We want to sell clinics a robot that gives moxibustion: a six-axis robot arm on a wheeled cart that holds smouldering moxa over a patient's back, moves it from point to point at up to 100 mm/s and draws the smoke away. Therapists get tired of holding the stick, and their rooms can't be vented outdoors. Skin must get properly warm and never burn. The arm has to work from one side of a 700 mm couch, so with the moxa facing down it should reach 750 mm past the front of the cart, over skin 800 to 1,000 mm above the floor. Clinics buy moxa sticks 40 mm across and 60 mm long, so use those.

The cart itself should stay within 600 x 850 mm with its wheels turned any way, and the whole thing under 130 kg. It mustn't tip on a 5° floor. People will lean on whatever they push it by: 500 N down. Allow for 150 N upward on the treatment head, and 3 kg at the head beyond its own weight. On a stop, it must stand within 15 mm from treating speed. Supply is a 230 V socket, 1,100 W at most. Other tools must fit the end of the arm, so use ISO 9409-1-50-4-M6. The arm must also bolt to our test benches: four M8 and two 8 mm dowels on a 132 mm circle.

We'll make 200 a year and need a build cost near 15,000 euros. We're a small machining and sheet-metal shop with two fitters. There's no money for metal die-casting tools, and any plastics mould must simply open and shut.

---

**What the brief comes down to**

Three cases size the machine:
- the arm stretched out with the moxa facing down and 3 kg at the head
- that arm swung to the side of a narrow cart
- a burning ember a hand's width above bare skin

**1. A cart beside the couch**

A gantry over the couch would be stiffer. But it needs a leg on each side of the couch, and the robot has to work from one side. So the arm stands on a cart, near its front: its axis is 205 mm ahead of the cart's middle and 137 mm behind the front feet.

The links are 425 and 395 mm, the wrist adds 102 and the cup sits 140 mm aside. With the cup facing down, that puts it 425 + 395 + 102 + 140 = 1,062 mm ahead of the base axis.

**2. Six joints, two sizes**

Estimated link masses give the shoulder's load when stretched out: 9.81 × (9.3×0.21 + 4.1×0.62 + 1.8×0.82 + 1.8×0.90 + 3.3×1.02 + 3×1.06) = 139 N m.

One joint size throughout would be simplest to make. But three large joints at the wrist add about 3.1 kg each, or 9.3 × 9.81 × 0.87 = 79 N m at the shoulder. So there are three large joints and three small ones. The wrist's housings stand side by side, so all three wrist joints are the same module; a wrist with crossing axes would need drives of its own.

Every joint has a frameless motor, a 100:1 strain wave reducer and a crossed roller bearing. At 75 % efficiency the large motor gives 1.9 × 100 × 0.75 = 142 N m, the small one 30.

| Axis | Holding torque, N m | Rated / peak |
|---|---|---|
| Base | 12, on a 5° floor | 140 / 200 |
| Shoulder | 139 | 140 / 200 |
| Elbow | 61 | 140 / 200 |
| Wrist pitch | 15, about 19 with the cup tilted | 24 / 50 |
| Wrist yaw | about 13 | 24 / 50 |
| Tool roll | about 7 | 24 / 50 |

The 150 N push puts 150 × 0.242 = 36 N m on the wrist pitch with the cup facing down, and at most 150 × 0.32 = 48 N m with it tilted: above rated, below peak, so for a short time only.

Between reducer and output, screws clamp and coiled spring pins back them up. The weakest set in a large joint is four 4 mm pins on a 30 mm circle: 4 × 6.75 kN × 0.015 m = 405 N m, twice the peak. The brakes hold 2 × 100 = 200 and 0.4 × 100 = 40 N m.

Torque is read from motor current and from the two encoders in each joint. Torque sensors would add six costly parts, and the cost aim rules them out.

**3. Joints that plug together**

Two fitters can't build reducers inside a half-finished arm. Each joint is built and run in on the bench, then plugged into a collar, located by a dowel and held by radial countersunk screws: twelve M5 large, eight M3 small. Silicone bands cover the screws and come off for service.

**4. Keeping a narrow cart upright**

The feet stand 560 mm apart across the cart, each at the end of a steel outrigger. Under the castors they would be 390 mm apart, and a cart of 100 kg would right itself with only 100 × 9.81 × 0.19 = 186 N m. With the outriggers the mass is estimated at 103 to 119 kg. At 119 kg the cart rights itself with about 119 × 9.81 × 0.275 = 321 N m, at 103 kg with 278. The controller limits the arm's moment across the cart to 90 N m. Toward the couch the arm may use its full reach, or with 3 kg all but 100 mm of it, because the cart's weight lies well behind the front feet.

Each outrigger is a 35 x 15 mm bar on two M8 screws. With the whole weight and a lean of 500 N on two feet, it bears (119 × 9.81 + 500) / 2 × 100 / 975 = 86 N/mm², where S235 yields at 235. The front feet stand just ahead of the castors and the rear ones behind them, so that the wheels swing clear.

The 10 mm steel base plate puts 23 kg at the bottom, and the battery and filter box stand on it.

**5. Smoke goes to the cart**

The five filter layers weigh 2.56 kg. On the head they would use up most of the 3 kg allowance. So a 25 mm bore hose takes 150 l/min down to the cart, at 0.0025 / 0.00049 = 5 m/s. A blower draws the air through spark mesh, oil pad, prefilter, medium filter and a HEPA and carbon cell, and blows it out at the rear.

**6. An ember that stays put**

The stick slides in a 43 mm tube, and the weight of a steel follower keeps its glowing end on a grate 28 mm behind the cup's mouth. The distance to the skin therefore doesn't change as the stick burns. A 30-mesh screen under the grate catches ash. The controller sets the heat by the gap, about 30 to 85 mm, from a thermal array and a distance sensor that look out of the mouth.

The igniter's current passes a safety relay, a suction switch, a 90 s timer and an 84 °C thermal fuse, none of which needs software. To put the ember out, the arm parks the cup on a steel floor on the deck.

**7. Hoses and leads**

Power and CAN run through the hollow joints, wound once round in each so that turning only opens or closes the lay. Smoke hose and conduit are too thick for that. They are strapped outside the links and slide through a flared guide in the deck, with their reserve in the cabinet.

**8. Stopping**

Two contactors in series cut the 48 V supply, and all six brakes close. The large boards cut their brake coils off over a suppressor, for about 20 ms to close. A hold-to-run button frees the base brake, so that the arm can be swung off the patient by hand.

**How the pieces are made**

- Joint housings, base foot, upper arm and elbow: A356, sand cast, then machined where they fit. Patterns suit 200 carts a year without dies.
- Flanges, hubs, shafts, carriers, forearm tube and wrist spigot: turned from bar or tube.
- Head bracket and cup clamp: milled 6061.
- Caps and deck collar in ABS, cup shell and lid in flame-retardant PC: moulded, with draft and no side cores.
- Frame: S235 plate and 30 x 30 x 2 tube, welded.
- Outriggers: S235 flat bar, sawn, milled round at the ends, drilled and tapped; one shape serves all four corners.
- Panels: 1 mm steel, laser cut and bent. They are too large for our tumbler, so their edges are brushed by hand.
- Push rail: two bent 8 x 35 mm aluminium bars.
- Bought: motors, reducers, bearings, brakes, encoders, supplies, safety parts, blower, filters, camera, sensors, CO alarm, castors and levelling feet.

**Order of assembly and service**

1. Weld and coat the frame; fit castors, deck and arm plate.
2. Fit the wired tray, then battery and filter box.
3. Bolt down the base foot and lay the deck collar over it, since no joint passes its opening later. Screw the shoulder and elbow joints to the upper arm. Then add joints and links from base to tool, driving each ring of screws and stretching its band over it.
4. Connect the boards, then close the caps.
5. Fit the head, strap on the hoses and lead them through the guide.
6. Plug the arm in from inside the cabinet; fit panels, door and rail, then the outriggers with their feet, which stand in the end panels' way.
7. Set zeros, calibrate the camera, test earth and stop.

Filters lift out by straps once the filter lid is unscrewed. The ash cap unscrews by hand and brings the next stick in with it.

**Check against the brief**

- Reach 750 mm past the cart: met. It is at least 850 mm, with a front castor turned forward and the cup 85 mm above the highest skin.
- Cart within 600 x 850 mm: met, 596 x 742 with castors turned out and the mains plug in. The feet, 560 mm apart with 36 mm pads, set the width: 560 + 36 = 596.
- Under 130 kg: likely, but not shown. The estimate is 103 to 119 kg, at its top less than a tenth below the limit and without the shutter; to be weighed with it.
- 5° floor: about 17° to the side by estimate at the controller's limit, with the weight some 0.62 m up: (278 - 90) / (103 × 9.81 × 0.62) = 0.30; to be tested, over the couch too.
- 3 kg at the head: to be tested over the couch, missed to the sides. Stretched out, it keeps within the controller's sideways limit only from about -50° to 30° of base angle. The shoulder has 1 N m of its rating left, and only with the cup facing down and before the weight of the hoses and of the shutter asked for below is counted. With 3 kg the controller therefore keeps the cup 100 mm short of full reach, still 750 mm past the cart, which takes 9.9 × 9.81 × 0.1 = 10 N m off the shoulder; whether that covers hoses, shutter and a tilted cup is to be weighed. Question to the buyer: must 3 kg also work further to the sides?
- 500 N on the rail: the bar bears it, with 53 of the 170 N/mm² or so at which 6063-T6 yields, at mid-side (500 × 672 / 4 over 1,600 mm³). With the load on a corner one screw takes 1,240 N, so the rivet-nut joints are to be tested.
- 150 N up on the head: met for short pushes with the cup facing down. With it tilted, the wrist pitch needs up to 48 of its 50 N m peak; to be tested.
- 100 mm/s from point to point: met. At full reach that is about 5° a second at the base, and the joints turn at up to 180.
- Stop within 15 mm: about 10 mm expected; to be tested.
- 1,100 W: the controller holds the arm to 17 A, so (17 × 48 + 150) / 0.9 = 1,070 W. That leaves 1,100 × 0.9 - 966 = 24 W behind the supplies for charging the battery and holding the contactors; if they take more, the 17 A must come down. To be tested.
- Skin warm, never burnt: missed. The controller aims for 42 to 45 °C, which is to be tested, but a stop leaves the ember over the skin until someone swings the arm away. The head needs a shutter that a spring closes at every stop and, without the controller, over skin that gets too hot. To be worked out are its room under the grate, clear of what the two sensors see, what holds it open and lets it go, and whether the cup can then still park flat on its steel floor.
- Moxa stick: 40 x 60 mm passes the guide tube's 41 mm lip and leaves 2 mm above the follower. How far bought sticks stray from 40 mm is to be measured before the lip's bore is settled.
- Tool flange and bench pattern: met, with four M6 and a 6 mm dowel on 50 mm round a 31.5 mm recess, and four M8 and two 8 mm dowels on 132 mm.
- No outside vent: smoke is filtered and returned to the room; filter life and smell to be tested. Carbon monoxide passes these filters: a CO alarm in the front panel has the controller park the cup at 20 ppm, the EU's limit for a working day, and a closed-room test must show whether a catalyst is needed too.
- Build cost: not costed, so the 15,000 euros isn't shown; a priced parts list and the fitters' hours are needed before release. Two joint sizes, no torque sensors, sand castings and bent sheet serve it.
- 200 a year with two fitters: not shown. They have about one working day together for each cart and its six joints; the first carts are to be timed, and if it takes longer, some assembly must be bought in.

Two weak spots remain. With the arm at its sideways limit, a push of (278 - 90) / 0.826 = 228 N at the rail tips a cart of 103 kg; with the feet under the castors, (186 - 90) / 0.826 = 116 N would be enough. Pushes higher up, on the arm, are to be worked out and may call for a lower sideways limit. The outriggers help little against a push from behind with the arm out over the couch, since they bring the front feet only 32 mm forward: that is to be worked out too. And the tool roll is kept to about -100° to 140°, because the cup or its hoses would otherwise meet the wrist.

The model that follows has no shutter, and that holds up its release.

design.py (build123d, millimetres) builds the pieces and their assembly, and ends with product, the parts list, where each made piece names the folder of its shop programs. Its other words: bodies: what moves as one, the first standing still; joins: how the copies of a body hold; joints: a tree, each at 0 in the pose drawn; couples: gears, screws, belts and cables; followers: pushed along until they touch; cables: drawn only; order: each copy with the way it comes from, and how far; show: about six seconds of the product at work; yearly: how many are made in a year; spec: the ratings, loads, sizes and flows of such a product; drives: what moves each axis; tools: tool points with their payload. Part 1 of 5:

FILE: design.py
"""Moxibustion robot: a six-axis collaborative arm with a moxa cup, on a cart that holds its supplies and smoke filter."""

import math
from collections import defaultdict, namedtuple
from functools import cache

from build123d import *


# ------------------------------------------------------------------------------------------------ arm
SHOULDER_HEIGHT, UPPER_ARM, FOREARM, TOOL_LENGTH, FOREARM_OFFSET = 152, 425, 395, 100, 7
SHOULDER_ANGLE, ELBOW_ANGLE = 30, 1  # the upper arm from upright, the forearm from the upper arm
RATIO, SPEED = 100, 180
SLIP, PRESS, BOND, TIGHT = 0.06, 0.02, 0.05, 0.012  # on diameter: off a pilot, off a dowel's seat, off a bonded seat, and at a ball bearing's rings (m5, N6, H6)
CLOSE = 0.01  # on diameter, off each pilot that centres the reducer: three of them leave the flexspline within 0.015 of the axis
SQUEEZE = 0.98  # the bore of a felt, foam or rubber piece, of its seat
EDGE, LEAD_IN = 0.3, 0.5
SHEET_EDGE = 0.2  # the cut edges of panels and skirts, which are too large to tumble, are brushed by hand to this

Screws = namedtuple("Screws", "circle count first size length")  # a circle of screws: its diameter, the angle of the first
Ring = namedtuple("Ring", "bore d z0 z1")

# The two sizes of joint. z runs from the face that the joint is screwed to toward its cap; x points out of the side port.
JOINT_SIZES = dict(
    name=("Large", "Small"),
    barrel_d=(116, 80), port_d=(114, 78), port_x=(64, 42), port_z=(71, 60), blend=(4, 2.5),
    rim_z=(138, 111.5), band=(Ring(112, 116, -4.2, 8.5), Ring(76, 80, -1.9, 6.5)),
    cap=(Ring(100.6, 112, 131, 139), Ring(68.6, 76, 105.5, 112)), badge_d=(94, 63), mark=((20, 11.5), (180, 16)),  # the zero mark's angle and z
    # All further sizes are inside the joint or under its band
    collar=(Ring(96, 112, -3, 8), Ring(65, 76, -3, 6)), collar_screws=(Screws(112, 12, 15, 5, 16), Screws(76, 8, 22.5, 3, 12)),
    dowel=((4, 10), (3, 8)), dowel_r=(43, 27), face_bore=(76, 46),
    bore_d=(104, 72), web_d=(67, 46), cap_seat_z=(136.2, 109.4), cord=(1.5, 1),
    window=((50, 32, 9, 9), (24, 22, 5, 5.5)),  # the port's cable window: wide, high, off centre, corner
    mouth_seal=((66.5, 3.5), (44, 2.5)), seal_groove=(Ring(66.5, 75.5, 6, 8.5), Ring(44, 50, 4.9, 6.5)),
    bearing=(Ring(35, 95, 9, 24), Ring(20, 70, 7, 19)), race_d=(65, 42),
    outer_screws=(Screws(83, 8, 0, 4, 20), Screws(57, 6, 30, 3, 14)),
    hub=(Ring(22, 56, 10, 30), Ring(14, 37, 8, 23.5)), hub_screws=(Screws(45, 8, 0, 4, 25), Screws(28, 6, 15, 3, 20)),
    # Heavy coiled spring pins (ISO 8748) in drilled holes, pressed in once the parts sit on their pilots: these alone centre, and the pins give for what the holes stray. One shears at 6.75 or 3.8 kN
    hub_pins=(Screws(45, 4, 22.5, 4, 28), Screws(28, 3, 45, 3, 20)),  # 607 and 160 N m, beside the screws' friction
    gear_size=(25, 17), boss=(Ring(20, 40, 30, 35), Ring(12, 27, 23.5, 27.5)), cup_d=(62.5, 44),
    cup_screws=(Screws(30, 8, 22.5, 5, 10), Screws(19, 6, 30, 4, 8)),
    cup_pins=(Screws(30, 4, 0, 4, 10), Screws(19, 3, 0, 3, 8)),  # 405 and 108 N m
    spline_pins=(Screws(75, 4, 0, 4, 18), Screws(54, 3, 30, 3, 12)),  # 1010 and 308 N m; at the peak torque they press on the casting with 42 and 37 N/mm2
    spline=(Ring(63, 85, 52, 62), Ring(44.4, 60, 43.5, 50)), spline_screws=(Screws(75, 8, 22.5, 4, 18), Screws(54, 6, 0, 3, 12)),
    wave=(Ring(22, 61, 53, 62), Ring(15, 42.6, 44, 50)), tube_seal=(Ring(18, 24, 50, 53), Ring(11, 17, 41, 44)),
    carrier=(Ring(46, 100, 54, 99), Ring(32, 71, 45.5, 76)), flat_x=(46, 31.5),  # bore: the bearing boss
    carrier_screws=(Screws(93, 6, 30, 3, 55), Screws(65, 4, 45, 2.5, 40)),
    shaft_seal=(Ring(25, 32, 63, 67), Ring(17, 23, 51, 54)), ball_name=("6805", "6803"),
    front_ball=(Ring(25, 37, 69, 76), Ring(17, 26, 56, 61)), rear_ball=(Ring(25, 37, 96, 103), Ring(17, 26, 74, 79)), ball_race_d=(29, 20),
    stator=(Ring(53, 85, 74.5, 93.5), Ring(38, 60, 60.5, 69.5)), winding=(Ring(56, 80, 70, 97), Ring(40, 56, 56, 73.5)),
    rotor=(Ring(42, 52, 75, 93), Ring(26, 37, 61.5, 69.5)), shaft_bore=(19, 12),
    brake=(Ring(34, 72, 103, 115), Ring(24, 48, 79, 89)), brake_disc_d=(57, 36), tail_d=(24, 16),
    brake_screws=(Screws(64, 3, 0, 3, 16), Screws(42, 3, 0, 2.5, 14)), reader_screws=(Screws(64, 3, 60, 3, 8), Screws(42, 3, 60, 2.5, 8)),
    brake_pins=(Screws(64, 2, 30, 3, 20), Screws(42, 2, 30, 2.5, 16)),  # dowels in the bearing plate, for brake and encoder reader
    motor_ring_d=(42, 29), output_ring_d=(36, 26), tube=(Ring(15, 18, 14, 125), Ring(8, 11, 11, 98)),
    guide=(Ring(17, 23, 118.5, 122.5), Ring(10, 15, 92.5, 95.5)), guide_name=("6703", "6700"),  # the cable tube's bearing
    posts=(Screws(79, 3, 90, 3, 5), Screws(55, 3, 90, 2.5, 4)), lower_post=(23, 21), upper_post=(8, 7), cap_screw=(8, 6),
    board_d=(98, 68), board_hole=(16, 11), board_flats=((42, 42, 44), (27, 28, 30)),  # the flats toward +x, -x and -y
    bus_posts=(((27, 9), (27, -9)), ((17, 18), (17, 7.5))), can_sockets=(((-15, 0), (36.5, 0)), ((-11.5, 0), (22, -2))),
    motor_posts=((18, -38), (10.3, -24.4)), lead_r=(38.5, 26), lead_angle=(12, 18),  # posts: pitch, y
    bus_d=(2.8, 2.2), lead_d=(2.2, 1.7),  # FEP cores of 2.5 and 1.5 mm2 in the bus, 1.5 and 0.75 to the motor
    rated=(140, 24), peak=(200, 50),  # motor x 100 x 0.75 gives 142 and 210, and 30 and 52; the large reducer bears 140 on average and 204 at peak
)
JointSize = namedtuple("JointSize", JOINT_SIZES)
LARGE, SMALL = (JointSize(*column) for column in zip(*JOINT_SIZES.values()))
BOARD, BADGE, CODE_RING, RUN, CARRIER_PLAY = 1.6, 0.8, 2, 0.5, 0.03  # RUN: between what turns and what stands
DRIVE_FLAT, PRELOAD_GAP, LINER_WALL, COLLAR_SCREWS_Z, CUP_PILOT, PIN_ROOM = 0.6, 1, 0.5, 2.5, 3, 1
RIM_ROUND, RIM_EDGE, MOUTH_CHAMFER, MARK_D = 1.5, 0.2, 0.5, 3
GATE_WELL = (8, 0.6)  # across, deep: a cap is gated in its middle, and the vestige stays under the badge
BAND_FIELD, BAND_FIELD_ANGLE = (16, 10, 1), 12  # the sunk field in a large joint's band: wide, high, corner
FIELD_DEPTH, READER_FLOOR = 0.7, 3  # the floor lies under the reader's screws
LUG_HOLE, LUG_POST, CAN_D, THIN_LEAD = 6, 3, 2, 1.5  # an M3 ring lug passes the hole; the height of its post on the board
BRAKE_SOCKET_Y, ENCODER_SOCKET_Y, RELEASE_SOCKET, BUTTON_SOCKET = -5.5, 4.7, (0, 15), (0, 11)

FOOT_D, FOOT_FLANGE, FOOT_CONE_D, FOOT_CONE_Z, SCALLOP_D, ZERO_GROOVE = 149, 12, 140, 70, 15, (3, 30)  # groove: wide, from z
FOOT_HEIGHT = SHOULDER_HEIGHT - LARGE.port_z
FOOT_SCREWS, FOOT_DOWEL = Screws(132, 4, 45, 8, 20), (8, 16)  # the arm's base pattern: four M8 and two dowels on 132
DOWEL_SLOT = (FOOT_DOWEL[0] + 1, FOOT_DOWEL[0] + 0.02, FOOT_DOWEL[1] / 2 + 0.5)  # long, wide, deep: the foot has a hole for one dowel, and for the other a slot that points at it
UPPER_D, UPPER_WALL, ARM_BAND = 90, 4.5, LARGE.band._replace(z1=16)
UPPER_LENGTH = UPPER_ARM - 2 * LARGE.port_x
ELBOW_DROP, ELBOW_SEAM, SPIGOT_LENGTH, SPIGOT_BORE, SPIGOT_FLANGE = LARGE.port_x - FOREARM_OFFSET, 90, 26, 61, 9
FOREARM_D, FOREARM_BORE, FOREARM_SEAT = 76, 68, 69
FOREARM_END = FOREARM - SMALL.port_x - SPIGOT_FLANGE
FOREARM_LENGTH = FOREARM_END - ELBOW_SEAM
FOREARM_BAND, FOREARM_SCREWS = Ring(74.4, 76, 4, 18), Screws(74.4, 8, 0, 3, 6)  # from the tube's end
# The elbow, section by section: inner x, z; outer x, z; half width; walls at the inner side, the outer side and the flanks
ELBOW_ROWS = [
    (58, 0, -58, 0, 58, 22, 22, 22), (58, -4, -57, -16, 57.5, 22, 21, 21), (58, -8, -48, -44, 56, 20, 8, 16), (59, -12, -28, -70, 53, 18, 5.5, 7),
    (62, -15, -1, -87, 49, 14, 5.5, 5.5), (68, -17, 30, -95, 44, 11, 5.5, 5.5), (77, -18.5, 62, -96, 40, 9, 7, 7), (90, -19, 90, -95, 38, 8, 8, 8)]
TOOL_D, TOOL_STEP, TOOL_BORE, TOOL_CAVITY, BUTTON_Z = 78, 9, 44, 26, -19
TOOL_HEIGHT = TOOL_LENGTH - SMALL.port_z
ISO_D, ISO_RECESS, ISO_DOWEL, ISO_SCREWS = 63, 31.5, (6, 10), Screws(50, 4, 45, 6, 16)  # ISO 9409-1-50-4-M6
BUTTON_ANGLES, SOCKET_ANGLE = (0, 270), 180
STRAP_WIDTH, STRAP_THICK, HOSE_D, CONDUIT_D = 18, 1.5, 32, 20
Strap = namedtuple("Strap", "tube_d along conduit_angle hose_angle")  # along: from the link's lower axis
UPPER_STRAP, FOREARM_STRAP = Strap(UPPER_D, 162, 44, 72), Strap(FOREARM_D, 150, 26, 58)

# ------------------------------------------------------------------------------------------------ head (z = 0 at the tool flange)
CUP_OFFSET, CUP_D, MOUTH_D, MOUTH_Z, CONE_Z, NECK_D, NECK_BORE, SHELL_WALL = 140, 132, 114, -114, -42, 122, 106, 3
CLAMP_HEIGHT, FRONT_LUG, REAR_LUG, CLAMP_SLIT = 28, (24, 90, 5), (100, 72, 16), 2  # lugs: wide, reach, corner
PINCH_AT, LAP, LAP_SCREWS = (-78, -14), 14, [(-31, 65.5), (31, 65.5)]
BRACKET_WIDTH, BRACKET_BACK, BRACKET_HEIGHT, BRACKET_ROOF = 76, 32, 26, 8
POCKET, POCKET_Y, CONDUIT_AT, CONDUIT_THREAD, WIRE_HOLE, WIRE_GROMMET = (64, 90, 6.5), -16, (-21, -50), 16, (22, -50), (12, 7.6)  # the teach button lies free between the two
COVER, COVER_Y, COVER_SCREWS = (76, 96, 1.5), -16, [(x, y) for x in (-35, 35) for y in (-46, 14)]
COVER_VENT, COVER_VENTS_Y = (42, 2.5), (-27, -9)
CAMERA_Y, IO_BOARD, IO_BOARD_Y, IO_HOLES, IO_POST = 10, (60, 38, 3), -23, 52, 6
IO_SOCKETS = {"Supply": -18.6, "Thermometer": -5.4, "Range": 4.4, "Probe": 13, "Heavy load": 21}  # along the board's front edge, open to the front
FAN_SOCKET = (0, 15)  # upright, and used in the cart only
PLATE_D, PLATE_HEIGHT, LID_D, LID_TOP, LID_ROUND, LID_NECK_D, LID_NECK_TOP = 136, 7, 130, 54, 9, 40, 66
PLATE_SCREWS, LID_MAGNETS, PLATE_TOP, PLATE_GRIP, NECK_LENGTH = Screws(114, 4, 0, 3, 10), Screws(110, 4, 45, 10, 3), 9, 4, 36
RIM, RIM_LIP, RIM_WEB, RIM_HUB, CAP_PITCH = Ring(94, 100, MOUTH_Z, -107), (113, 2), (-92, -88), Ring(70, 78, -92, -84), 1.5  # lip: across, thick; web: from z to z; only lip and bore show
SHELL_Z = MOUTH_Z + RIM_LIP[1] + 0.3
SHIELD, BURNER, BURNER_FLANGE, BURNER_SCREWS = Ring(98, 100, RIM.z1, -0.5), Ring(61, 64, -85, -6), (78, 2), Screws(71, 3, 30, 3, 10)
INSULATION = Ring(SQUEEZE * SHIELD.d, 105, SHELL_Z + SHELL_WALL, 0)
SHIELD_AIR_R, AIR_HOLE, EYE_ANGLES, EYE = 43, 7, (120, 60), Ring(0, 7, -109, RIM_WEB[0])
TIES, COOLING_HOLES, COOLING_Z = Screws(2 * SHIELD_AIR_R, 3, 30, 3, 10), 8, -18  # three posts hang the rim from the plate; the holes are in the burner's wall
# The ember lies on the grate, 28 behind the mouth, and a follower of 200 g keeps it there as the stick burns down. Grate and screen pass 57 % of its glow: at 600 C that gives the skin
# 1.8 kW/m2 over a gap of 30 and 0.5 over 85, and the controller holds 42 to 45 C by that gap
ASH_CAP, CAP_FLANGE, CAP_SLEEVE, SCREEN_SEAT = Ring(60, 64, -104, -95), 76, Ring(65, 67, -87.5, -80), (63, -93.5)  # ASH_CAP: its knurled skirt; seat: across, z
GRATE, GRATE_BARS, SCREEN_THICK = Ring(58, CAP_SLEEVE.bore - 0.3, CAP_SLEEVE.z0, -86), (3, 1.5, 13), 0.3  # bars: count, wide, pitch
MOXA = Ring(0, 40, GRATE.z1, GRATE.z1 + 60)
HOLDER, HOLDER_LIP, HOLDER_HEAD = Ring(43, 45, -74, 21), (41, 1), 47  # the stick's guide tube, in which it has no air to burn; lip: bore, high
FOLLOWER, FOLLOWER_NOSE, FOLLOWER_FLOOR = Ring(32, HOLDER.bore - 0.4, MOXA.z1, MOXA.z1 + 42), (36, 8), 6  # nose: across, long
PLATE_FLOOR, FLUE, FLUE_SHELF = Ring(HOLDER.d + 0.3, 96, -3, 3), Ring(0, 76, 3, 13), (19.5, 5)  # the collar that the flue holes open in; its shelf for the probes: from y, z
FLUE_HOLES, HOOD_SCREWS = Screws(54, 18, 10, 6.5, FLUE.z1 - PLATE_FLOOR.z0), Screws(54, 3, 30, 3, 16)  # of the 18 places, the screws take three and the shelf five
ARRESTER, TIE_LENGTH = Ring(HOLDER_HEAD + 0.4, FLUE.d, FLUE.z1, HOLDER.z1), PLATE_FLOOR.z0 - RIM_WEB[1]
HOOD, HOOD_PILOT, HOOD_DISH = Ring(0, FLUE.d + 2, HOLDER.z1, HOLDER.z1 + 3), 3, Ring(42, 45, 0, 7)  # the dish stands on the hood
PROBE_R, LEAD_WAY, LEAD_WAY_WIDTH, MAGNET_GAP, LID_KEY = 27, 72, 16, 0.1, 16.5  # the way for the burner's leads, in degrees

# ------------------------------------------------------------------------------------------------ cart (the arm's axis is x = y = 0)
CART_Y, DECK_Z, DECK, DECK_THICK = 205, 900, (400, 670, 45), 22  # plans: wide, long, corner
DECK_POCKET, DECK_POCKET_Y, DECK_SKIN, PLUG_WAY = (300, 344, 20), 348, 6, 96  # the way, through deck and arm plate, lets fingers round the arm's plug
DECK_SCREWS = [(side * x, y) for x, y in ((128, -68), (162, -33), (162, 443)) for side in (-1, 1)]  # each beside a post
GUIDE_AT, HOSE_GUIDE, GUIDE_MOUTH = (-103, 135), Ring(62, 70, -DECK_THICK, 0), (100, 20, 16)  # mouth: across, high, radius of its flare; behind the base
GUIDE_SCREWS, GUIDE_GRIP = Screws(84, 3, 30, 4, 16), 8
ARM_SOCKET, SOCKET_NOSE, ARM_PLUG, SOCKET_NUT = Ring(0, 20, -22, 0), Ring(0, 17, 4, 12), Ring(17, 24, 4, 36), (24, 6)  # the arm is unplugged from inside the cabinet
SOCKET_PLATE, SOCKET_SCREWS, SOCKET_EAR = Ring(ARM_SOCKET.d + 0.5, 106, 13, 16), Screws(121, 2, 90, 4, 10), 9  # so far up in the foot that the arm can stand on the bench
ARM_PLATE, ARM_PLATE_SCREWS = Ring(PLUG_WAY, 200, DECK_Z - 2, DECK_Z + 10), Screws(176, 4, 0, 8, 25)
COLLAR_D, COLLAR_TOP_D, COLLAR_HEIGHT, COLLAR_HOLE, COLLAR_MAGNETS = 236, 216, 44, 133, Screws(176, 4, 45, 10, 3)
COLLAR_GAP = 0.7  # under the collar's posts, so that its rim sits on the deck over the thickest arm plate
STATION_AT, STATION, STATION_SCREWS = (80, 415), Ring(150, 204, 0, 12), Screws(176, 3, 60, 4, 12)
STATION_PLATE, COMB_D, COMB_HEIGHT, COMB_SLOTS, COMB_SLOT = (190, 2), 56, 19, 6, (4, 8, 8)  # slot: wide, pitch, deep
CABINET, SHEET, BEND, RETURN, SEAM = (360, 640, 16), 1, 2, 19.5, 0.5
PLINTH, PLINTH_Z, SKIRT_Z, SKIRT_THICK, BASE_THICK = (430, 700, 45), 130, 75, 2, 10
TOP_Z, TOP_THICK, TOP_WINDOW, TOP_WINDOW_Y = DECK_Z - DECK_THICK, 4, (272, 540, 15), 220
TUBE, TUBE_WALL, TUBE_CORNER, CROSS_LENGTH, LOWER_CROSS_Z = 30, 2, 4, 326, 330
POST_X, CROSS_Y = (size / 2 - SHEET - TUBE / 2 for size in CABINET[:2])
POST_Y, POST_LENGTH = CROSS_Y - TUBE, TOP_Z - TOP_THICK - PLINTH_Z
PANEL_SCREWS_Z, FASCIA_SCREWS_Z = (180, 500), (817, 836)
SIDE_SCREWS_Z = PANEL_SCREWS_Z + FASCIA_SCREWS_Z[1:]
SIDE_LENGTH, FLANGE_LENGTH, FLANGE = CABINET[1] - 2 * (RETURN + SEAM), 496, 16
DOOR_TOP, DOOR_GAP, TRIM_Z, TRIM, PULL_Z, PULL = 712, 1.5, 748, (20, 3), 670, (82, 27)
HINGE, HINGE_REACH, HINGES_Z = (9, 30, 5, 18), 5, (200, 650)  # each half: across, long; its pin: across, long. Behind the door's front edge
HINGE_AT = (POST_X + TUBE / 2 - HINGE_REACH, CART_Y - POST_Y - TUBE / 2 - HINGE_REACH)
LOCK_AT, LOCK, LOCK_FLATS, LOCK_HEAD, LOCK_NUT, CAM = (440, 470), Ring(12, 19, -28, 0), 16, (23, 4), (22, 4), (42, 16, 2)  # y, z; cam: reach, wide, thick
RAIL, RAIL_Z, RAIL_BAR, RAIL_EDGE, RAIL_SCREWS_X, SPACER_D = (444, 680, 50), 826, (8, 35), 1.5, (45, 115), 16
SPACER = (RAIL[1] - CABINET[1]) / 2 - RAIL_BAR[0]
# On its four feet, 560 x 684 apart, the cart rights itself with at least 278 N m sideways. The controller lets the arm use 90 of them across the cart, which leaves 228 N at the rail; over the front it has its full reach, or 100 less with 3 kg
CASTOR_X, CASTORS_Y, CASTOR_HEIGHT, BOSS_D, BOSS_PILOT = 195, (460, -105), 82, 28, 14
WHEEL_D, WHEEL_WIDTH, TRAIL, WHEEL_LIFT = 50, 26, 45, 2
PAD, PAD_STROKE, FOOT_STEM, HAND_WHEEL = (36, 10), 12, (16, 150), Ring(16, 36, 95, 107)  # heights from the floor; pad: across, high; stem: thread, top
# Each foot stands at the end of an outrigger, clear of the castors' wheels. One shape serves all four corners, on two of them the other way up
OUTRIGGER_AT, OUTRIGGER, OUTRIGGER_THICK, OUTRIGGER_FOOT, OUTRIGGER_SCREWS = (210, 342), (176, 35, 10), 15, 70, [(-70, 6), (-30, 6)]  # at: from the cart's middle; foot and screws: from its own
BATTERY_AT, BATTERY, BATTERY_EAR = (85, 70), (120, 165, 108), (16, 2)  # low, and across from the tray; ear: reach, thick
TRAY_X, TRAY_LENGTH, TRAY_FLANGE, TRAY_SCREWS, SHIM = -163, 390, 26, [(-147, 30), (-147, 380)], Ring(4.3, 9, 0, 0.8)
TRAY_EDGE, TRAY_RELIEF = 12, 5  # the folded long edges: high, and short of each end
FILTER_AT, FILTER_BOX, FILTER_HEIGHT, FILTER_PLATE, FILTER_RIM, RIM_THICK, MOUNT = (25, 345), 200, 250, 3, 240, 5, (85, 128, 40)
FOAM, GASKET_STOP, CELL_FRAME, HOSE_END = 6, Ring(5.3, 8, 0, 4), 10, Ring(25, HOSE_D, 15, 45)  # the foam is squeezed to the stops' height
GASKET_HOLE = round(SQUEEZE * GASKET_STOP.d, 1)
FILTER_Z, BLOWER, BLOWER_SCREWS, INTAKE_D = PLINTH_Z + MOUNT[2], (120, 32), [(-52, -52), (52, 52)], 80
FILTER_SCREWS, SMOKE_PIPE, SNOUT = [(x, y) for x in (-110, 0, 110) for y in (-110, 0, 110) if x or y], Ring(22, 25, 0, 45), (14, 45.6, 25.6, 75)  # snout: x, wide, high, reach
DUCT, DUCT_WALL, DUCT_LAP = (50, 30), 2, 10
# From the floor up: thick, grams, finish, material, and what is bought
FILTERS = {"Fine filter": (130, 1900, "white card", "card", "HEPA H14 and activated carbon cell"), "Medium filter": (46, 350, "white card", "card", "F7 pleated cell"),
           "Prefilter": (25, 120, "white card", "card", "G4 panel"), "Oil pad": (20, 60, "white card", "card", "oil and tar absorbing pad in a card frame"),
           "Spark mesh": (30, 130, "aluminium", "aluminium", "knitted metal spark arrester")}
FINGER_WELL, PULL_STRAP = (70, 70, 10), (20, 1)  # in each cell's top; strap: wide, thick
EARTH_BAR_AT, EARTH_BAR, DECK_EARTH, END_STUD, FLANGE_STUD = (-115, 430), (9, 90, 6.5), (60, 120), (105, 185), (230, 9.5)
STOP_AT, INLET_AT, FAN_AT, FAN, FAN_HOLES = (-90, 760), (-105, 240), (-70, 620), (80, 25), 71.5  # at the rear
ANTENNA_AT, ANTENNA, ANTENNA_NUT = (60, 760), (24, 28, 10), (14, 3)  # at the rear: across, high, thread
FRONT_STOP_AT, RELEASE_AT, CO_ALARM_AT = (-60, 750), (40, 750), (-115, 750)  # toward the couch
RESET_AT, ISOLATOR_AT = (-20, 760), (-40, 240)  # at the rear
# On the tray: the y of each copy, z, long, high, deep, grams, and what is bought
UNITS = {
    "Drive supply": ([190], 240, 295, 127, 41, 1950, "enclosed power supply 230 V to 48 V 1000 W 21 A, with terminal cover"),
    "Control supply": ([125], 385, 215, 115, 30, 660, "enclosed power supply 230 V to 24 V 200 W 8.4 A, with terminal cover"),
    "Brake shunt": ([320], 380, 100, 60, 30, 300, "shunt regulator 54 V with 100 W braking resistor and a discharge input"),
    "Contactor": ([38, 88], 510, 45, 80, 65, 300, "DC contactor 60 V 40 A, 24 V coil, with three mirror contacts"),
    "Safety relay": ([135], 510, 23, 100, 65, 200, "two-channel safety relay 24 V 2 W, with three instant contacts, feedback loop and monitored reset"),
    "Backup module": ([191], 510, 60, 100, 65, 450, "DC UPS module 24 V 10 A, with charger, mains-fail contact and a buffer time of 30 minutes"),
    "Terminal block": ([290], 510, 110, 45, 45, 200, "finger-safe fused terminal block 300 V 30 A, 16 ways with earth"),
    "Soft start": ([372], 510, 45, 80, 65, 150, "electronic breaker 48 V 20 A with precharge"),
    "Suction switch": ([75], 790, 58, 58, 35, 60, "air pressure switch 20 to 200 Pa, set to 30, 24 V 3 A"),
    "Igniter timer": ([252], 790, 18, 90, 65, 70, "interval time relay 24 V 8 A, set to 90 s, not retriggerable"),
    "Arm controller": ([110], 650, 160, 110, 45, 900, "robot motion controller 24 V 15 W with CAN"),
    "Computer": ([305], 650, 150, 105, 55, 1100, "fanless industrial computer 24 V 35 W"),
    "Access point": ([320], 790, 90, 90, 25, 150, "wireless access point 24 V 4 W")}
CART_BOARD_AT, CONDUIT_END_AT, CONDUIT_HOLDER = (200, 790), (28, 825), (28, 18, 32, 18)  # holder: wide, high, deep, and the conduit's distance from the tray

QUARTERS = [(1, 1), (-1, 1), (-1, -1), (1, -1)]

# ------------------------------------------------------------------------------------------------ features
PITCH = {2: 0.4, 2.5: 0.45, 3: 0.5, 4: 0.7, 5: 0.8, 6: 1, 8: 1.25, 12: 1.75, 16: 2}
CLEARANCE = {2.5: 2.9, 3: 3.4, 4: 4.5, 5: 5.5, 6: 6.6, 8: 9}
HEAD = {2.5: 4.5, 3: 5.5, 4: 7, 5: 8.5, 6: 10, 8: 13}
KEY = {2.5: 2, 3: 2.5, 4: 3, 5: 4, 6: 5, 8: 6}
RIVET_NUTS = {4: (6, 10, 4), 6: (9, 14, 5)}  # with small countersunk heads: hole, length as set, and how much of it is plain
UP, DOWN, FOOTED = (0, 0, 1), (0, 0, -1), (Align.CENTER, Align.CENTER, Align.MIN)

# Equal holes: their mouths, the way in, and the depth at full size. pitch: tapped. sink: a counterbore (d, depth) or a countersink (d, 0)
Holes = namedtuple("Holes", "at along d depth blind pitch reamed sink", defaults=(False, 0, False, None))


class Radius(float):
    """Marks a corner of an outline as rounded; a plain number chamfers it."""


def polar(r, angle, z=0):
    return (r * math.cos(math.radians(angle)), r * math.sin(math.radians(angle)), z)


def angles(screws):
    return [screws.first + k * 360 / screws.count for k in range(screws.count)]


def spots(screws, z=0):
    return [polar(screws.circle / 2, angle, z) for angle in angles(screws)]


def tapped(at, along, size, depth, blind=True):
    """A blind thread runs one and a half pitches past a screw that enters by depth."""
    return Holes(at, along, size, round(depth + 1.6 * PITCH[size] * blind, 1), blind, PITCH[size])


def clear(at, along, size, depth, sunk=0):
    return Holes(at, along, CLEARANCE[size], depth, sink=(HEAD[size] + (0.5 if size < 4 else 1), sunk) if sunk else None)


def countersunk(at, along, size, depth):
    return Holes(at, along, CLEARANCE[size], depth, sink=(round(2.24 * size, 2), 0))


def for_rivet_nuts(at, along, size, depth):
    return Holes(at, along, RIVET_NUTS[size][0], depth, sink=(RIVET_NUTS[size][0] + 1, 0))


def reamed(at, along, d, depth, blind=True):
    return Holes(at, along, d, depth, blind, reamed=True)


def drilled(holes):
    """The drill that starts these holes, and how deep it goes at full size."""
    d = round((holes.d - holes.pitch - 0.2 * holes.reamed) * 20) / 20
    return d, holes.depth + holes.blind * (1.7 * holes.pitch + 0.6 * holes.reamed)


def drill(*sets):
    """Cuts sets of holes from the part being built; blind ones end in the drill's point."""
    for holes in sets:
        d, depth = drilled(holes)
        r, mouth = holes.d / 2, [(holes.d / 2, -1)]
        if holes.sink:
            wide, deep = holes.sink[0] / 2, holes.sink[1]
            mouth = [(wide, -1), (wide, deep), (r, deep or wide - r)]
        end = [(d / 2, holes.depth), (d / 2, depth), (0, depth + 0.3 * d)] if holes.blind else [(0, holes.depth)]
        line = list(dict.fromkeys([(0, -1), *mouth, (r, holes.depth), *end]))
        cutter = Solid.revolve(Face(Wire.make_polygon([(x, 0, z) for x, z in line])), 360, Axis.Z)
        add([cutter.moved(Plane(at, z_dir=holes.along).location) for at in holes.at], mode=Mode.SUBTRACT)


def corners(outline):
    """An outline of (diameter, z, corner) as points (r, z, middle of the arc that ends here, or None)."""
    points, out = [Vector(p[0] / 2, p[1]) for p in outline], []
    for k, (p, given) in enumerate(zip(points, outline)):
        if len(given) < 3:
            out.append((p.X, p.Y, None))
            continue
        back, on = (points[k - 1] - p).normalized(), (points[(k + 1) % len(points)] - p).normalized()
        half, size = math.acos(back.dot(on)) / 2, given[2]
        rounded = isinstance(size, Radius)
        leg = size / math.tan(half) if rounded else size
        a, b, mid = p + back * leg, p + on * leg, p + (back + on).normalized() * (size / math.sin(half) - size)
        out += [(a.X, a.Y, None), (b.X, b.Y, (mid.X, mid.Y) if rounded else None)]
    return out


def section(outline):
    """The half section of a round piece, to be revolved about z."""
    points = corners(outline)
    edges = [Edge.make_three_point_arc((a[0], 0, a[1]), (b[2][0], 0, b[2][1]), (b[0], 0, b[1])) if b[2] else Edge.make_line((a[0], 0, a[1]), (b[0], 0, b[1]))
             for a, b in zip(points, points[1:] + points[:1]) if math.dist(a[:2], b[:2]) > 1e-6]
    return Face(Wire(edges))


def ring_outline(ring, edge=None):
    corner = (edge,) if edge else ()
    inner = corner if ring.bore else ()
    return [(ring.bore, ring.z0, *inner), (ring.d, ring.z0, *corner), (ring.d, ring.z1, *corner), (ring.bore, ring.z1, *inner)]


def round_piece(outline, *holes):
    with BuildPart() as piece:
        revolve(section(outline), Axis.Z)
        drill(*holes)
    return piece.part


def plan(size, x=0, y=0, z=0):
    """A rectangle with round corners (wide, long, corner), lying level."""
    with BuildSketch(Plane.XY.offset(z)) as sketch:
        with Locations((x, y)):
            RectangleRounded(*size)
    return sketch.sketch


def channel(width, legs, thick, radius, plane=Plane.XY):
    """The section of a U bent from sheet: its back's outside on the plane's x axis, its legs toward +y."""
    with BuildSketch(plane) as sketch:
        with Locations((0, legs)):
            RectangleRounded(width, 2 * legs, radius + thick)
            RectangleRounded(width - 2 * thick, 2 * (legs - thick), radius, mode=Mode.SUBTRACT)
            Rectangle(2 * width, 2 * legs, align=(Align.CENTER, Align.MIN), mode=Mode.SUBTRACT)
    return sketch.sketch


def break_edges(sheet, thick, size):
    """Breaks the outline and the cut-outs of the sheet being built, on both faces. Size 0 leaves it as the laser cuts it."""
    if size:
        rims = [edge for face in sheet.faces() if 2 * face.area < thick * sum(e.length for e in face.edges()) for edge in face.edges()]
        chamfer([edge for edge in rims if rims.count(edge) == 1 and not edge.is_closed and abs(edge.length - thick) > 0.001], size)


def plate_piece(size, thick, *holes, y=0):
    with BuildPart() as piece:
        extrude(plan(size, y=y), thick)
        drill(*holes)
    return piece.part


# ------------------------------------------------------------------------------------------------ joints: made pieces
def port(j):
    """The side port's face: z out of the housing, x toward the housing's mouth."""
    return Pos(j.port_x, 0, j.port_z) * Rot(0, 90, 0)


def moved(place, holes):
    return holes._replace(at=[tuple((place * Pos(*at)).position) for at in holes.at], along=tuple((place * Pos(*holes.along)).position - place.position))


def radial(j, d, z=0):
    """The places of the screws round a collar, on diameter d, each with the way in."""
    return [(polar(d / 2, angle, z + COLLAR_SCREWS_Z), polar(-1, angle)) for angle in angles(j.collar_screws)]


def collar_holes(j, z=0):
    """A collar takes a joint's output flange, or the end of a link: a dowel in its floor, and countersunk screws round it that draw the piece onto the floor."""
    c = j.collar
    return [reamed([(j.dowel_r, 0, z + c.z0)], DOWN, j.dowel[0] - PRESS, j.dowel[1] / 2),
            *(countersunk([at], along, j.collar_screws.size, (c.d - c.bore) / 2 + 0.3) for at, along in radial(j, c.d, z))]


def spigot_holes(j, bore=0):
    """In what goes into a collar: for the dowel, and the threads, which run through if it has a wide bore."""
    c, s = j.collar, j.collar_screws
    depth = (c.bore - bore) / 2 + 0.3 if bore else s.length - (c.d - c.bore) / 2
    return [reamed([(j.dowel_r, 0, c.z0)], UP, j.dowel[0] + 0.02, j.dowel[1] / 2 + 0.5), *(tapped([at], along, s.size, depth, not bore) for at, along in radial(j, c.bore))]


def collar_cuts(j):
    """The seat in a collar, and the step round it for the band."""
    c = j.collar
    return ([(0, c.z1 + 1), (c.bore + 2 * LEAD_IN, c.z1 + 1), (c.bore + 2 * LEAD_IN, c.z1), (c.bore, c.z1 - LEAD_IN), (c.bore, c.z0), (0, c.z0)],
            ring_outline(Ring(c.d, c.d + 30, j.band.z0, c.z1 + 1)))


def outer_grip(j):
    """Under the sunk heads in the output bearing's outer ring."""
    return j.bearing.z1 - j.bearing.z0 - 1.1 * j.outer_screws.size


def housing_bore(j):
    """From the mouth to the cap: seats of the output bearing, the circular spline, the motor, the O-ring and the cap."""
    groove_d, groove_z, pilot_top = j.bore_d - 0.2 + 1.6 * j.cord, j.cap_seat_z - 1.35 * j.cord, j.spline.z1 + 1
    return [(j.bearing.d, j.bearing.z0, LEAD_IN), (j.bearing.d, j.bearing.z1), (j.web_d, j.bearing.z1, EDGE), (j.web_d, j.spline.z0, EDGE),
            (j.spline.d, j.spline.z0), (j.spline.d, j.carrier.z0, EDGE), (j.carrier.d, j.carrier.z0), (j.carrier.d, pilot_top - 2), (j.bore_d, pilot_top),
            (j.bore_d, groove_z), (groove_d, groove_z), (groove_d, j.cap_seat_z), (j.cap.d, j.cap_seat_z), (j.cap.d, j.rim_z)]


def housing_holes(j):
    """From the mouth, from the cap's end, and in the port."""
    outer, spline, carrier = j.outer_screws, j.spline_screws, j.carrier_screws
    (angle, z), pins = j.mark, j.spline_pins
    zero_mark = Holes([polar(j.barrel_d / 2, angle, z)], polar(-1, angle), MARK_D, 0.3, True)
    return ([tapped(spots(outer, j.bearing.z1), UP, outer.size, outer.length - outer_grip(j))],
            [tapped(spots(spline, j.spline.z0), DOWN, spline.size, spline.length - j.spline.z1 + j.spline.z0),
             Holes(spots(pins, j.spline.z0), DOWN, pins.size, pins.length - j.spline.z1 + j.spline.z0 + 1, True),
             tapped(spots(carrier, j.carrier.z0), DOWN, carrier.size, carrier.length - j.brake.z0 + j.carrier.z0)],
            [moved(port(j), holes) for holes in collar_holes(j)] + [zero_mark])


def housing_window(j):
    wide, high, shift, corner = j.window
    return port(j) * plan((high, wide, corner), -shift)


@cache
def housing_skin(j, stock=0):
    """Barrel and side port with their blend; stock lengthens all three ends."""
    with BuildPart() as skin:
        with Locations((0, 0, j.bearing.z0 - stock)):
            Cylinder(j.barrel_d / 2, j.rim_z - j.bearing.z0 + 2 * stock, rotation=(0, 0, 180), align=FOOTED)
        with BuildSketch(Plane.YZ):
            with Locations((0, j.port_z)):
                Circle(j.port_d / 2)
        extrude(amount=j.port_x + j.collar.z1 + stock)
        fillet([e for e in skin.edges() if e.geom_type not in (GeomType.LINE, GeomType.CIRCLE)], j.blend)
    return skin.part


@cache
def make_housing(j):
    mouth, rim = j.bearing.d + 2, j.cap.d
    with BuildPart() as housing:
        add(housing_skin(j))
        ends = housing.edges().filter_by(GeomType.CIRCLE).sort_by(Axis.Z)
        fillet(ends[-1], RIM_ROUND)
        chamfer(housing.edges().filter_by(GeomType.CIRCLE).sort_by(Axis.Z)[0], MOUTH_CHAMFER)
        revolve(section([(0, 0), (mouth, 0), (mouth, j.bearing.z0), *housing_bore(j), (rim, j.cap.z1), (0, j.cap.z1)]), Axis.Z, mode=Mode.SUBTRACT)
        chamfer(housing.faces().sort_by(Axis.Z)[-1].inner_wires().edges(), RIM_EDGE)
        for cut in collar_cuts(j):
            revolve(port(j) * section(cut), Axis(port(j).position, (1, 0, 0)), mode=Mode.SUBTRACT)
        extrude(housing_window(j), -j.port_x / 2, mode=Mode.SUBTRACT)
        drill(*sum(housing_holes(j), []))
    return housing.part


def output_flange_outline(j):
    floor, rim, top, pilot = j.collar.z0, j.collar.bore - SLIP, j.bearing.z0 - RUN, j.bearing.bore - CLOSE
    return [(j.hub.bore, floor, Radius(2)), (rim, floor, LEAD_IN), (rim, top, EDGE), (j.hub.d, top), (j.hub.d, j.bearing.z0), (pilot, j.bearing.z0), (pilot, j.hub.z0 + 4, LEAD_IN),
            (j.hub.bore, j.hub.z0 + 4, LEAD_IN)]


def hub_screws_z(j):
    return j.hub.z1 - 0.5 - j.hub_screws.length


def output_flange_holes(j):
    """From below, from above, and round the rim. The spring pins are hollow, so their holes are blind and keep the reducer's grease in."""
    floor, thick, (clocking, *threads) = j.collar.z0, j.bearing.z0 - j.collar.z0, spigot_holes(j)
    pins = Holes(spots(j.hub_pins, j.bearing.z0), DOWN, j.hub_pins.size, j.hub_pins.length - (j.hub.z1 - j.bearing.z0) + PIN_ROOM, blind=True)
    return [clear(spots(j.hub_screws, floor), UP, j.hub_screws.size, thick, hub_screws_z(j) - floor), clocking], [pins], threads


@cache
def make_output_flange(j):
    with BuildPart() as flange:
        revolve(section(output_flange_outline(j)), Axis.Z)
        revolve(section(ring_outline(j.seal_groove)), Axis.Z, mode=Mode.SUBTRACT)
        drill(*sum(output_flange_holes(j), []))
    return flange.part


def output_hub_outline(j):
    """One pilot goes into the flange, the other into the flexspline; the cable tube is pressed down to the step in the bore."""
    lower, upper, top = j.hub.bore - CLOSE, j.boss.bore - CLOSE, j.hub.z1 + CUP_PILOT
    return [(j.tube.bore, j.hub.z0, LEAD_IN), (lower, j.hub.z0, LEAD_IN), (lower, j.bearing.z1), (j.hub.d, j.bearing.z1, EDGE), (j.hub.d, j.hub.z1, EDGE),
            (upper, j.hub.z1), (upper, top, EDGE), (j.guide.bore, top, EDGE), (j.guide.bore, j.tube.z0), (j.tube.bore, j.tube.z0)]


def output_hub_holes(j):
    thick = j.hub.z1 - j.bearing.z1
    return [*(tapped(spots(s, j.hub.z1), DOWN, s.size, thick, False) for s in (j.hub_screws, j.cup_screws)),
            Holes(spots(j.hub_pins, j.hub.z1) + spots(j.cup_pins, j.hub.z1), DOWN, j.hub_pins.size, thick)]


@cache
def make_output_hub(j):
    return round_piece(output_hub_outline(j), *output_hub_holes(j))


def cable_tube_outline(j):
    lower, upper, shoulder = j.guide.bore + 2 * PRESS, j.guide.bore + CLOSE, j.hub.z1 + CUP_PILOT + RUN
    return [(j.tube.bore, j.tube.z0), (lower, j.tube.z0, EDGE), (lower, shoulder), (j.tube.d, shoulder), (j.tube.d, j.guide.z0 - 1.5), (upper, j.guide.z0),
            (upper, j.tube.z1, EDGE), (j.tube.bore, j.tube.z1, EDGE)]


@cache
def make_cable_tube(j):
    return round_piece(cable_tube_outline(j))


def rotor_shaft_outline(j, stock=0):
    """stock: what the lathe leaves on the journals for grinding."""
    journal, shoulder, seat, end = j.front_ball.bore + TIGHT + 2 * stock, j.ball_race_d - 0.5, j.rotor.bore - BOND, j.brake.z1 + RUN + CODE_RING
    return [(j.shaft_bore, j.wave.z0, EDGE), (j.wave.bore - BOND, j.wave.z0, LEAD_IN), (j.wave.bore - BOND, j.wave.z1), (journal, j.wave.z1, LEAD_IN + stock), (journal, j.front_ball.z1),
            (shoulder, j.front_ball.z1), (shoulder, j.front_ball.z1 + 1), (seat, j.front_ball.z1 + 1, LEAD_IN), (seat, j.rotor.z1), (j.rotor.bore + 3, j.rotor.z1), (j.rotor.bore + 3, j.rotor.z1 + 1),
            (shoulder, j.rotor.z1 + 1), (shoulder, j.rear_ball.z0), (journal, j.rear_ball.z0), (journal, j.rear_ball.z1 - 1 - 2 * stock), (j.tail_d - BOND, j.rear_ball.z1),
            (j.tail_d - BOND, end, EDGE), (j.shaft_bore, end, EDGE)]


def drive_flats(j):
    """The flats that turn the wave generator and the brake's hub: x, and from z to z."""
    return [(j.wave.bore / 2 - DRIVE_FLAT, j.wave.z0 - 1, j.wave.z1), (j.tail_d / 2 - DRIVE_FLAT, j.brake.z0 + 1, j.brake.z1 + 5)]


@cache
def make_rotor_shaft(j):
    with BuildPart() as shaft:
        revolve(section(rotor_shaft_outline(j)), Axis.Z)
        for x, z0, z1 in drive_flats(j):
            with Locations((x, 0, z0)):
                Box(2, j.tail_d, z1 - z0, align=(Align.MIN, Align.CENTER, Align.MIN), mode=Mode.SUBTRACT)
    return shaft.part


def carrier_outline(j):
    """The front bearing floats in its seat, on a wave washer."""
    skirt, land, od, seat, floor = j.spline.d + 0.4, j.ball_race_d + 1.5, j.carrier.d - CARRIER_PLAY, j.front_ball.d + TIGHT, j.front_ball.z0 - PRELOAD_GAP
    return [(skirt, j.carrier.z0, EDGE), (od, j.carrier.z0, LEAD_IN), (od, j.carrier.z1, EDGE), (j.stator.d + BOND, j.carrier.z1, LEAD_IN), (j.stator.d + BOND, j.stator.z0),
            (seat, j.stator.z0, EDGE), (seat, floor), (land, floor), (land, j.shaft_seal.z1), (j.shaft_seal.d, j.shaft_seal.z1),
            (j.shaft_seal.d, j.shaft_seal.z0, LEAD_IN), (skirt, j.shaft_seal.z0)]


def carrier_grooves(j):
    """Room for the circular spline's screw heads, and for the winding."""
    heads = j.spline_screws
    return (Ring(heads.circle - HEAD[heads.size] - 2, j.spline.d + 0.2, j.shaft_seal.z0, j.spline.z1 + heads.size + 0.5),
            Ring(j.carrier.bore, j.winding.d + 1.5, j.winding.z0 - 0.5, j.stator.z0))


def carrier_holes(j):
    return [clear(spots(j.carrier_screws, j.carrier.z1), DOWN, j.carrier_screws.size, j.carrier.z1 - j.carrier.z0)]


def cable_flat(x, angle=0):
    """Cuts a flat past which leads run."""
    with Locations(Rot(0, 0, angle) * Pos(x, 0, 0)):
        Box(50, 200, 400, align=(Align.MIN, Align.CENTER, Align.CENTER), mode=Mode.SUBTRACT)


@cache
def make_stator_carrier(j):
    with BuildPart() as carrier:
        revolve(section(carrier_outline(j)), Axis.Z)
        for groove in carrier_grooves(j):
            revolve(section(ring_outline(groove)), Axis.Z, mode=Mode.SUBTRACT)
        cable_flat(j.flat_x)
        drill(*carrier_holes(j))
    return carrier.part


def bearing_plate_outline(j):
    """The rear bearing locates the rotor: the brake clamps its outer ring on this plate's lip, and the brake's hub holds its inner ring on the shaft's shoulder."""
    nose, under, pilot, land, seat = j.rear_ball.z0 - 1.5, j.carrier.z1 - 1.5, j.stator.d + BOND - CLOSE, j.ball_race_d + 1.5, j.rear_ball.d - TIGHT
    return [(land, nose, EDGE), (j.carrier.bore, nose, EDGE), (j.carrier.bore, under), (pilot, under, EDGE), (pilot, j.carrier.z1), (j.carrier.d - 0.2, j.carrier.z1, EDGE),
            (j.carrier.d - 0.2, j.brake.z0, EDGE), (seat, j.brake.z0, EDGE), (seat, j.rear_ball.z0), (land, j.rear_ball.z0)]


def motor_leads(j, z):
    return [polar(j.lead_r, 270 + k * j.lead_angle, z) for k in (-1, 0, 1)]


def bearing_plate_holes(j):
    top, thick = j.brake.z0, j.brake.z0 - j.carrier.z1
    return [clear(spots(j.carrier_screws, top), DOWN, j.carrier_screws.size, thick), tapped(spots(j.brake_screws, top) + spots(j.posts, top), DOWN, j.posts.size, thick + 1.5, False),
            Holes(motor_leads(j, top), DOWN, LUG_HOLE, thick + 1.5), reamed(spots(j.brake_pins, top), DOWN, j.brake_pins.size - PRESS, thick + 1.5, False)]


@cache
def make_bearing_plate(j):
    with BuildPart() as plate:
        revolve(section(bearing_plate_outline(j)), Axis.Z)
        cable_flat(j.flat_x)
        drill(*bearing_plate_holes(j))
    return plate.part


def board_z(j):
    return j.brake.z0 + j.lower_post


def motor_posts(j):
    return [(k * j.motor_posts[0], j.motor_posts[1]) for k in (-1, 0, 1)]


def edge_socket(j, y):
    """The middle of a socket that looks out over the board's -x flat."""
    return (5.5 - j.board_flats[1], y)


def board_holes(j):
    """For the standoffs, the bus, and the screws of the lugs' posts."""
    return [Holes(spots(j.posts, BOARD), DOWN, j.posts.size + 0.2, BOARD), Holes([(0, 0, BOARD)], DOWN, j.board_hole, BOARD),
            Holes([(x, y, BOARD) for x, y in (*j.bus_posts, *motor_posts(j))], DOWN, 3.2, BOARD)]


@cache
def make_driver_board(j):
    """Every lead comes up through its middle or past a flat, and is screwed or plugged on from above."""
    with BuildPart() as board:
        Cylinder(j.board_d / 2, BOARD, align=FOOTED)
        for flat, angle in zip(j.board_flats, (0, 180, 270)):
            cable_flat(flat, angle)
        drill(*board_holes(j))
    return board.part


def cap_outline(j):
    floor, skirt, draft, (well, sunk) = j.cap.z1 - BADGE, j.bore_d - 0.2, 0.2, GATE_WELL
    return [(0, j.cap_seat_z - sunk), (well, j.cap_seat_z - sunk), (well + 4, j.cap_seat_z),
            (j.cap.bore, j.cap_seat_z), (j.cap.bore + draft, j.cap.z0), (skirt - draft, j.cap.z0, LEAD_IN), (skirt, j.cap_seat_z), (j.cap.d - 0.5, j.cap_seat_z),
            (j.cap.d - 0.6, j.cap.z1, Radius(0.8)), (j.badge_d + 0.4, j.cap.z1), (j.badge_d + 0.3, floor), (well + 3, floor), (well, floor - sunk), (0, floor - sunk)]


@cache
def make_cap(j):
    boss_z, boss_d = board_z(j) + BOARD + j.upper_post, 2.6 * j.posts.size
    with BuildPart() as cap:
        revolve(section(cap_outline(j)), Axis.Z)
        with Locations(*spots(j.posts, boss_z)):
            Cone(boss_d / 2, boss_d / 2 + 0.1, j.cap_seat_z - boss_z, align=FOOTED)
        drill(countersunk(spots(j.posts, j.cap.z1 - BADGE), DOWN, j.posts.size, 5))
    return cap.part

@cache
def make_badge(j):
    """The disc that hides the cap's screws."""
    return round_piece(ring_outline(Ring(0, j.badge_d, 0, BADGE)))


# ------------------------------------------------------------------------------------------------ joints: bought parts
@cache
def make_ring(ring, edge=EDGE):
    return round_piece(ring_outline(ring, edge))


@cache
def make_lip_seal(ring):
    """Its open side looks toward the reducer's grease, whose pressure closes the lip."""
    mid = (ring.bore + ring.d) / 2
    return round_piece([(ring.bore, ring.z0 + 1.8), (ring.bore, ring.z0 + 1.2), (mid - 0.5, ring.z0 + 0.6), (mid - 0.5, ring.z1 - 1), (mid + 1, ring.z1 - 1),
                        (mid + 1, ring.z0), (ring.d, ring.z0, EDGE), (ring.d, ring.z1, EDGE), (ring.bore + 1.2, ring.z1)])


@cache
def make_outer_race(j):
    b, s, mid = j.bearing, j.outer_screws, (j.bearing.z0 + j.bearing.z1) / 2
    return round_piece([(j.race_d + 0.4, b.z0), (b.d, b.z0, LEAD_IN), (b.d, b.z1, LEAD_IN), (j.race_d + 0.4, b.z1), (j.race_d + 0.4, mid + 3), (j.race_d + 6.4, mid), (j.race_d + 0.4, mid - 3)],
                       clear(spots(s, b.z0), UP, s.size, b.z1 - b.z0, 1.1 * s.size))


@cache
def make_inner_race(j):
    b, s, mid = j.bearing, j.hub_screws, (j.bearing.z0 + j.bearing.z1) / 2
    return round_piece([(b.bore, b.z0, LEAD_IN), (j.race_d - 0.4, b.z0), (j.race_d - 0.4, mid - 3.35), (j.race_d + 6.3, mid), (j.race_d - 0.4, mid + 3.35), (j.race_d - 0.4, b.z1), (b.bore, b.z1, LEAD_IN)],
                       clear(spots(s, b.z1), DOWN, s.size, b.z1 - b.z0), Holes(spots(j.hub_pins, b.z1), DOWN, j.hub_pins.size, b.z1 - b.z0))


@cache
def make_flexspline(j):
    b, floor, wall = j.boss, j.boss.z0 + 1.5, 0.6
    return round_piece([(b.bore, b.z0), (b.d, b.z0), (b.d, floor), (j.cup_d, floor, Radius(1.6)), (j.cup_d, j.spline.z1), (j.cup_d - 2 * wall, j.spline.z1),
                        (j.cup_d - 2 * wall, floor + wall, Radius(1)), (b.d, floor + wall), (b.d, b.z1), (b.bore, b.z1)],
                       clear(spots(j.cup_screws, b.z1), DOWN, j.cup_screws.size, b.z1 - b.z0), Holes(spots(j.cup_pins, b.z1), DOWN, j.cup_pins.size, b.z1 - b.z0))


@cache
def make_circular_spline(j):
    top, thick = j.spline.z1, j.spline.z1 - j.spline.z0
    return round_piece(ring_outline(j.spline, EDGE), clear(spots(j.spline_screws, top), DOWN, j.spline_screws.size, thick), Holes(spots(j.spline_pins, top), DOWN, j.spline_pins.size, thick))


def hub_with_flat(outline, bore, z0, z1):
    """A round piece whose bore has a flat for the rotor shaft."""
    with BuildPart() as hub:
        revolve(section(outline), Axis.Z)
        with Locations(((bore + BOND) / 2 - DRIVE_FLAT, 0, z0)):
            Box(1.5, bore / 2, z1 - z0, align=(Align.MIN, Align.CENTER, Align.MIN))
    return hub.part


@cache
def make_wave_generator(j):
    """Its hub holds the seal that closes the way between rotor shaft and cable tube."""
    w, web, seal = j.wave, j.wave.z0 + 3, j.tube_seal
    return hub_with_flat([(w.bore, w.z0), (seal.d, w.z0), (seal.d, seal.z0, EDGE), (seal.d + 5, seal.z0, EDGE), (seal.d + 5, web), (0.72 * w.d, web), (0.72 * w.d, w.z0), (w.d, w.z0, LEAD_IN),
                          (w.d, w.z1, LEAD_IN), (w.bore, w.z1, EDGE)], w.bore, w.z0, w.z1)


@cache
def make_stator(j):
    s, w = j.stator, j.winding
    return round_piece([(s.bore, s.z0), (w.bore, s.z0), (w.bore, w.z0, Radius(2)), (w.d, w.z0, Radius(2)), (w.d, s.z0), (s.d, s.z0, EDGE),
                        (s.d, s.z1), (w.d, s.z1), (w.d, w.z1, Radius(2)), (w.bore, w.z1, Radius(2)), (w.bore, s.z1), (s.bore, s.z1)])


def brake_disc_z(j):
    return j.brake.z0 + 2.5


def brake_fixing_z(j):
    """Where the brake's screws and dowels end in the bearing plate."""
    return j.carrier.z1 - 1


def dowel_ways(j, z0, z1):
    """Cuts a close hole for one of the brake's dowels, and for the other a slot that points at it."""
    d, (hole, slot) = j.brake_pins.size + 2 * CLOSE, spots(j.brake_pins)
    with BuildSketch(Plane.XY.offset(z0)) as ways:
        with Locations(hole):
            Circle(d / 2)
        with Locations(slot):
            SlotOverall(d + 0.6, d, rotation=j.brake_pins.first)
    extrude(ways.sketch, z1 - z0, mode=Mode.SUBTRACT)


def reader_threads(j):
    return tapped(spots(j.reader_screws, j.brake.z1), DOWN, j.reader_screws.size, j.reader_screws.length - READER_FLOOR)


@cache
def make_brake(j):
    """Back plate, armature and coil; the disc runs between the first two. Its screws bear on its steel, and its back is tapped for the encoder reader."""
    b, z, s = j.brake, brake_disc_z(j), j.brake_screws
    with BuildPart() as brake:
        revolve(section([(b.bore, b.z0), (b.d, b.z0, EDGE), (b.d, b.z1, EDGE), (b.bore, b.z1), (b.bore, z + 2.1), (j.brake_disc_d + 1, z + 2.1), (j.brake_disc_d + 1, z - 0.1), (b.bore, z - 0.1)]), Axis.Z)
        drill(clear(spots(s, b.z1), DOWN, s.size, b.z1 - b.z0, b.z1 - brake_fixing_z(j) - s.length), reader_threads(j))
        dowel_ways(j, b.z0, b.z1)
    return brake.part


@cache
def make_brake_disc(j):
    """Its hub stands proud of the brake, so that the motor's code ring runs clear."""
    b, z, hub, nose, top = j.brake, brake_disc_z(j), j.brake.bore - 2, j.ball_race_d - 0.5, j.brake.z1 + RUN
    return hub_with_flat([(j.tail_d, b.z0, EDGE), (nose, b.z0), (nose, b.z0 + 1), (hub, b.z0 + 1), (hub, z), (j.brake_disc_d, z), (j.brake_disc_d, z + 2), (hub, z + 2), (hub, top), (j.tail_d, top)],
                         j.tail_d, b.z0 + 1, top)


@cache
def make_encoder_reader(j):
    """Reads the motor's ring below it and the output's ring above it; the cable tube's bearing keeps that ring on its middle. Its aluminium case stands on the brake's dowels, clear of the brake's screws."""
    z, room, g, under, s = j.brake.z1, j.motor_ring_d + 3, j.guide, j.brake.z1 + 2 * RUN + CODE_RING, j.brake_screws
    with BuildPart() as reader:
        revolve(section([(room, z), (j.brake.d, z), (j.brake.d, g.z1, EDGE), (g.d - CLOSE, g.z1, EDGE), (g.d - CLOSE, g.z0), (g.d - 1.5, g.z0), (g.d - 1.5, under), (room, under)]), Axis.Z)
        with BuildSketch(Plane.XY.offset(z)), PolarLocations(j.brake.d / 2, s.count, s.first):
            SlotCenterToCenter(j.brake.d - s.circle, HEAD[s.size] + 1)
        extrude(amount=g.z1 - z, mode=Mode.SUBTRACT)
        drill(clear(spots(j.reader_screws, g.z1), DOWN, j.reader_screws.size, g.z1 - z, g.z1 - z - READER_FLOOR))
        dowel_ways(j, z, g.z1)
    return reader.part


def make_motor_code_ring(j):
    return make_ring(Ring(j.tail_d, j.motor_ring_d, j.brake.z1 + RUN, j.brake.z1 + RUN + CODE_RING))


def make_output_code_ring(j):
    z, bore, nose = j.guide.z1, j.guide.bore + 3 * CLOSE, j.guide.bore + 1.5
    return round_piece([(bore, z), (nose, z), (nose, z + RUN), (j.output_ring_d, z + RUN, EDGE), (j.output_ring_d, j.tube.z1, EDGE), (bore, j.tube.z1)])


def make_wave_washer(j):
    return make_band(Ring(j.ball_race_d + 1.5, j.front_ball.d - 0.5, j.front_ball.z0 - PRELOAD_GAP, j.front_ball.z0))


def make_liner(j):
    """Keeps the twisting cores off the steel of hub and tube."""
    return make_band(Ring(j.tube.bore - 2 * LINER_WALL, j.tube.bore - BOND, j.hub.z0 - 1, j.tube.z1 + 0.5))


def make_bearing_ring(b, outer):
    wide, ridge, play, pitch = b.z1 - b.z0, 0.2 * (b.d - b.bore), 0.05 * outer, b.bore + (b.d - b.bore) / 3
    seat, race = (b.d, pitch + 0.3) if outer else (b.bore, pitch - 0.2)
    balls = [(race, (wide + ridge) / 2 - 3 * play), (pitch + ridge - 0.2 + 2 * play, wide / 2), (race, (wide - ridge) / 2 + 3 * play)]
    return round_piece([(race, 0), (seat, 0, EDGE), (seat, wide, EDGE), (race, wide), *balls])


@cache
def make_o_ring(bore, cord):
    with BuildPart() as ring:
        Torus((bore + cord) / 2, cord / 2)
    return ring.part


def hexagon(across, z):
    with BuildSketch(Plane.XY.offset(z)) as sketch:
        RegularPolygon(across / 2, 6, major_radius=False)
    return sketch.sketch


@cache
def make_standoff(size, length, stud):
    with BuildPart() as post:
        extrude(hexagon(HEAD[size], 0), length)
        if stud:
            Cylinder(size / 2, stud, align=(Align.CENTER, Align.CENTER, Align.MAX))
        drill(Holes([(0, 0, length)], DOWN, size, min(length - 1, 7) if stud else length))
    return post.part


@cache
def make_screw(standard, size, length):
    """ISO4762 cap head, ISO7380 button head or ISO10642 countersunk."""
    head = {"ISO4762": [(size, 0), (HEAD[size], 0), (HEAD[size], size, 0.1 * size), (0, size)],
            "ISO7380": [(size, 0), (1.9 * size, 0), (1.9 * size, 0.1 * size), (1.7 * size, 0.24 * size), (0.8 * size, 0.55 * size), (0, 0.55 * size)],
            "ISO10642": [(size, -0.62 * size), (2.24 * size, 0), (0, 0)]}[standard]
    with BuildPart() as screw:
        revolve(section([(0, -length), (size, -length, 0.1 * size), *head]), Axis.Z)
        extrude(hexagon(KEY[size] * (1 if standard == "ISO4762" else 0.8), head[-1][1]), -0.45 * size, mode=Mode.SUBTRACT)
    return screw.part


@cache
def make_nut(size, locking=False):
    """ISO4032, or ISO10511 with its nylon collar."""
    with BuildPart() as nut:
        extrude(hexagon(HEAD[size], 0), 0.8 * size)
        if locking:
            Cylinder(0.47 * HEAD[size], size + 1, align=FOOTED)
        drill(Holes([(0, 0, 0)], UP, size, size + 1))
    return nut.part


@cache
def make_rivet_nut(size):
    d, length, plain = RIVET_NUTS[size]
    return round_piece([(size + 0.4, 0), (d + 1, 0), (d, -0.5), (d, -length, EDGE), (size, -length), (size, -plain), (size + 0.4, -plain)])


def make_pin(d, length, edge=None):
    """Dowels, studs and disc magnets."""
    return make_ring(Ring(0, d, 0, length), edge or 0.1 * d)


def make_spring_pin(d, length):
    return make_ring(Ring(0.5 * d, d, 0, length), 0.08 * d)
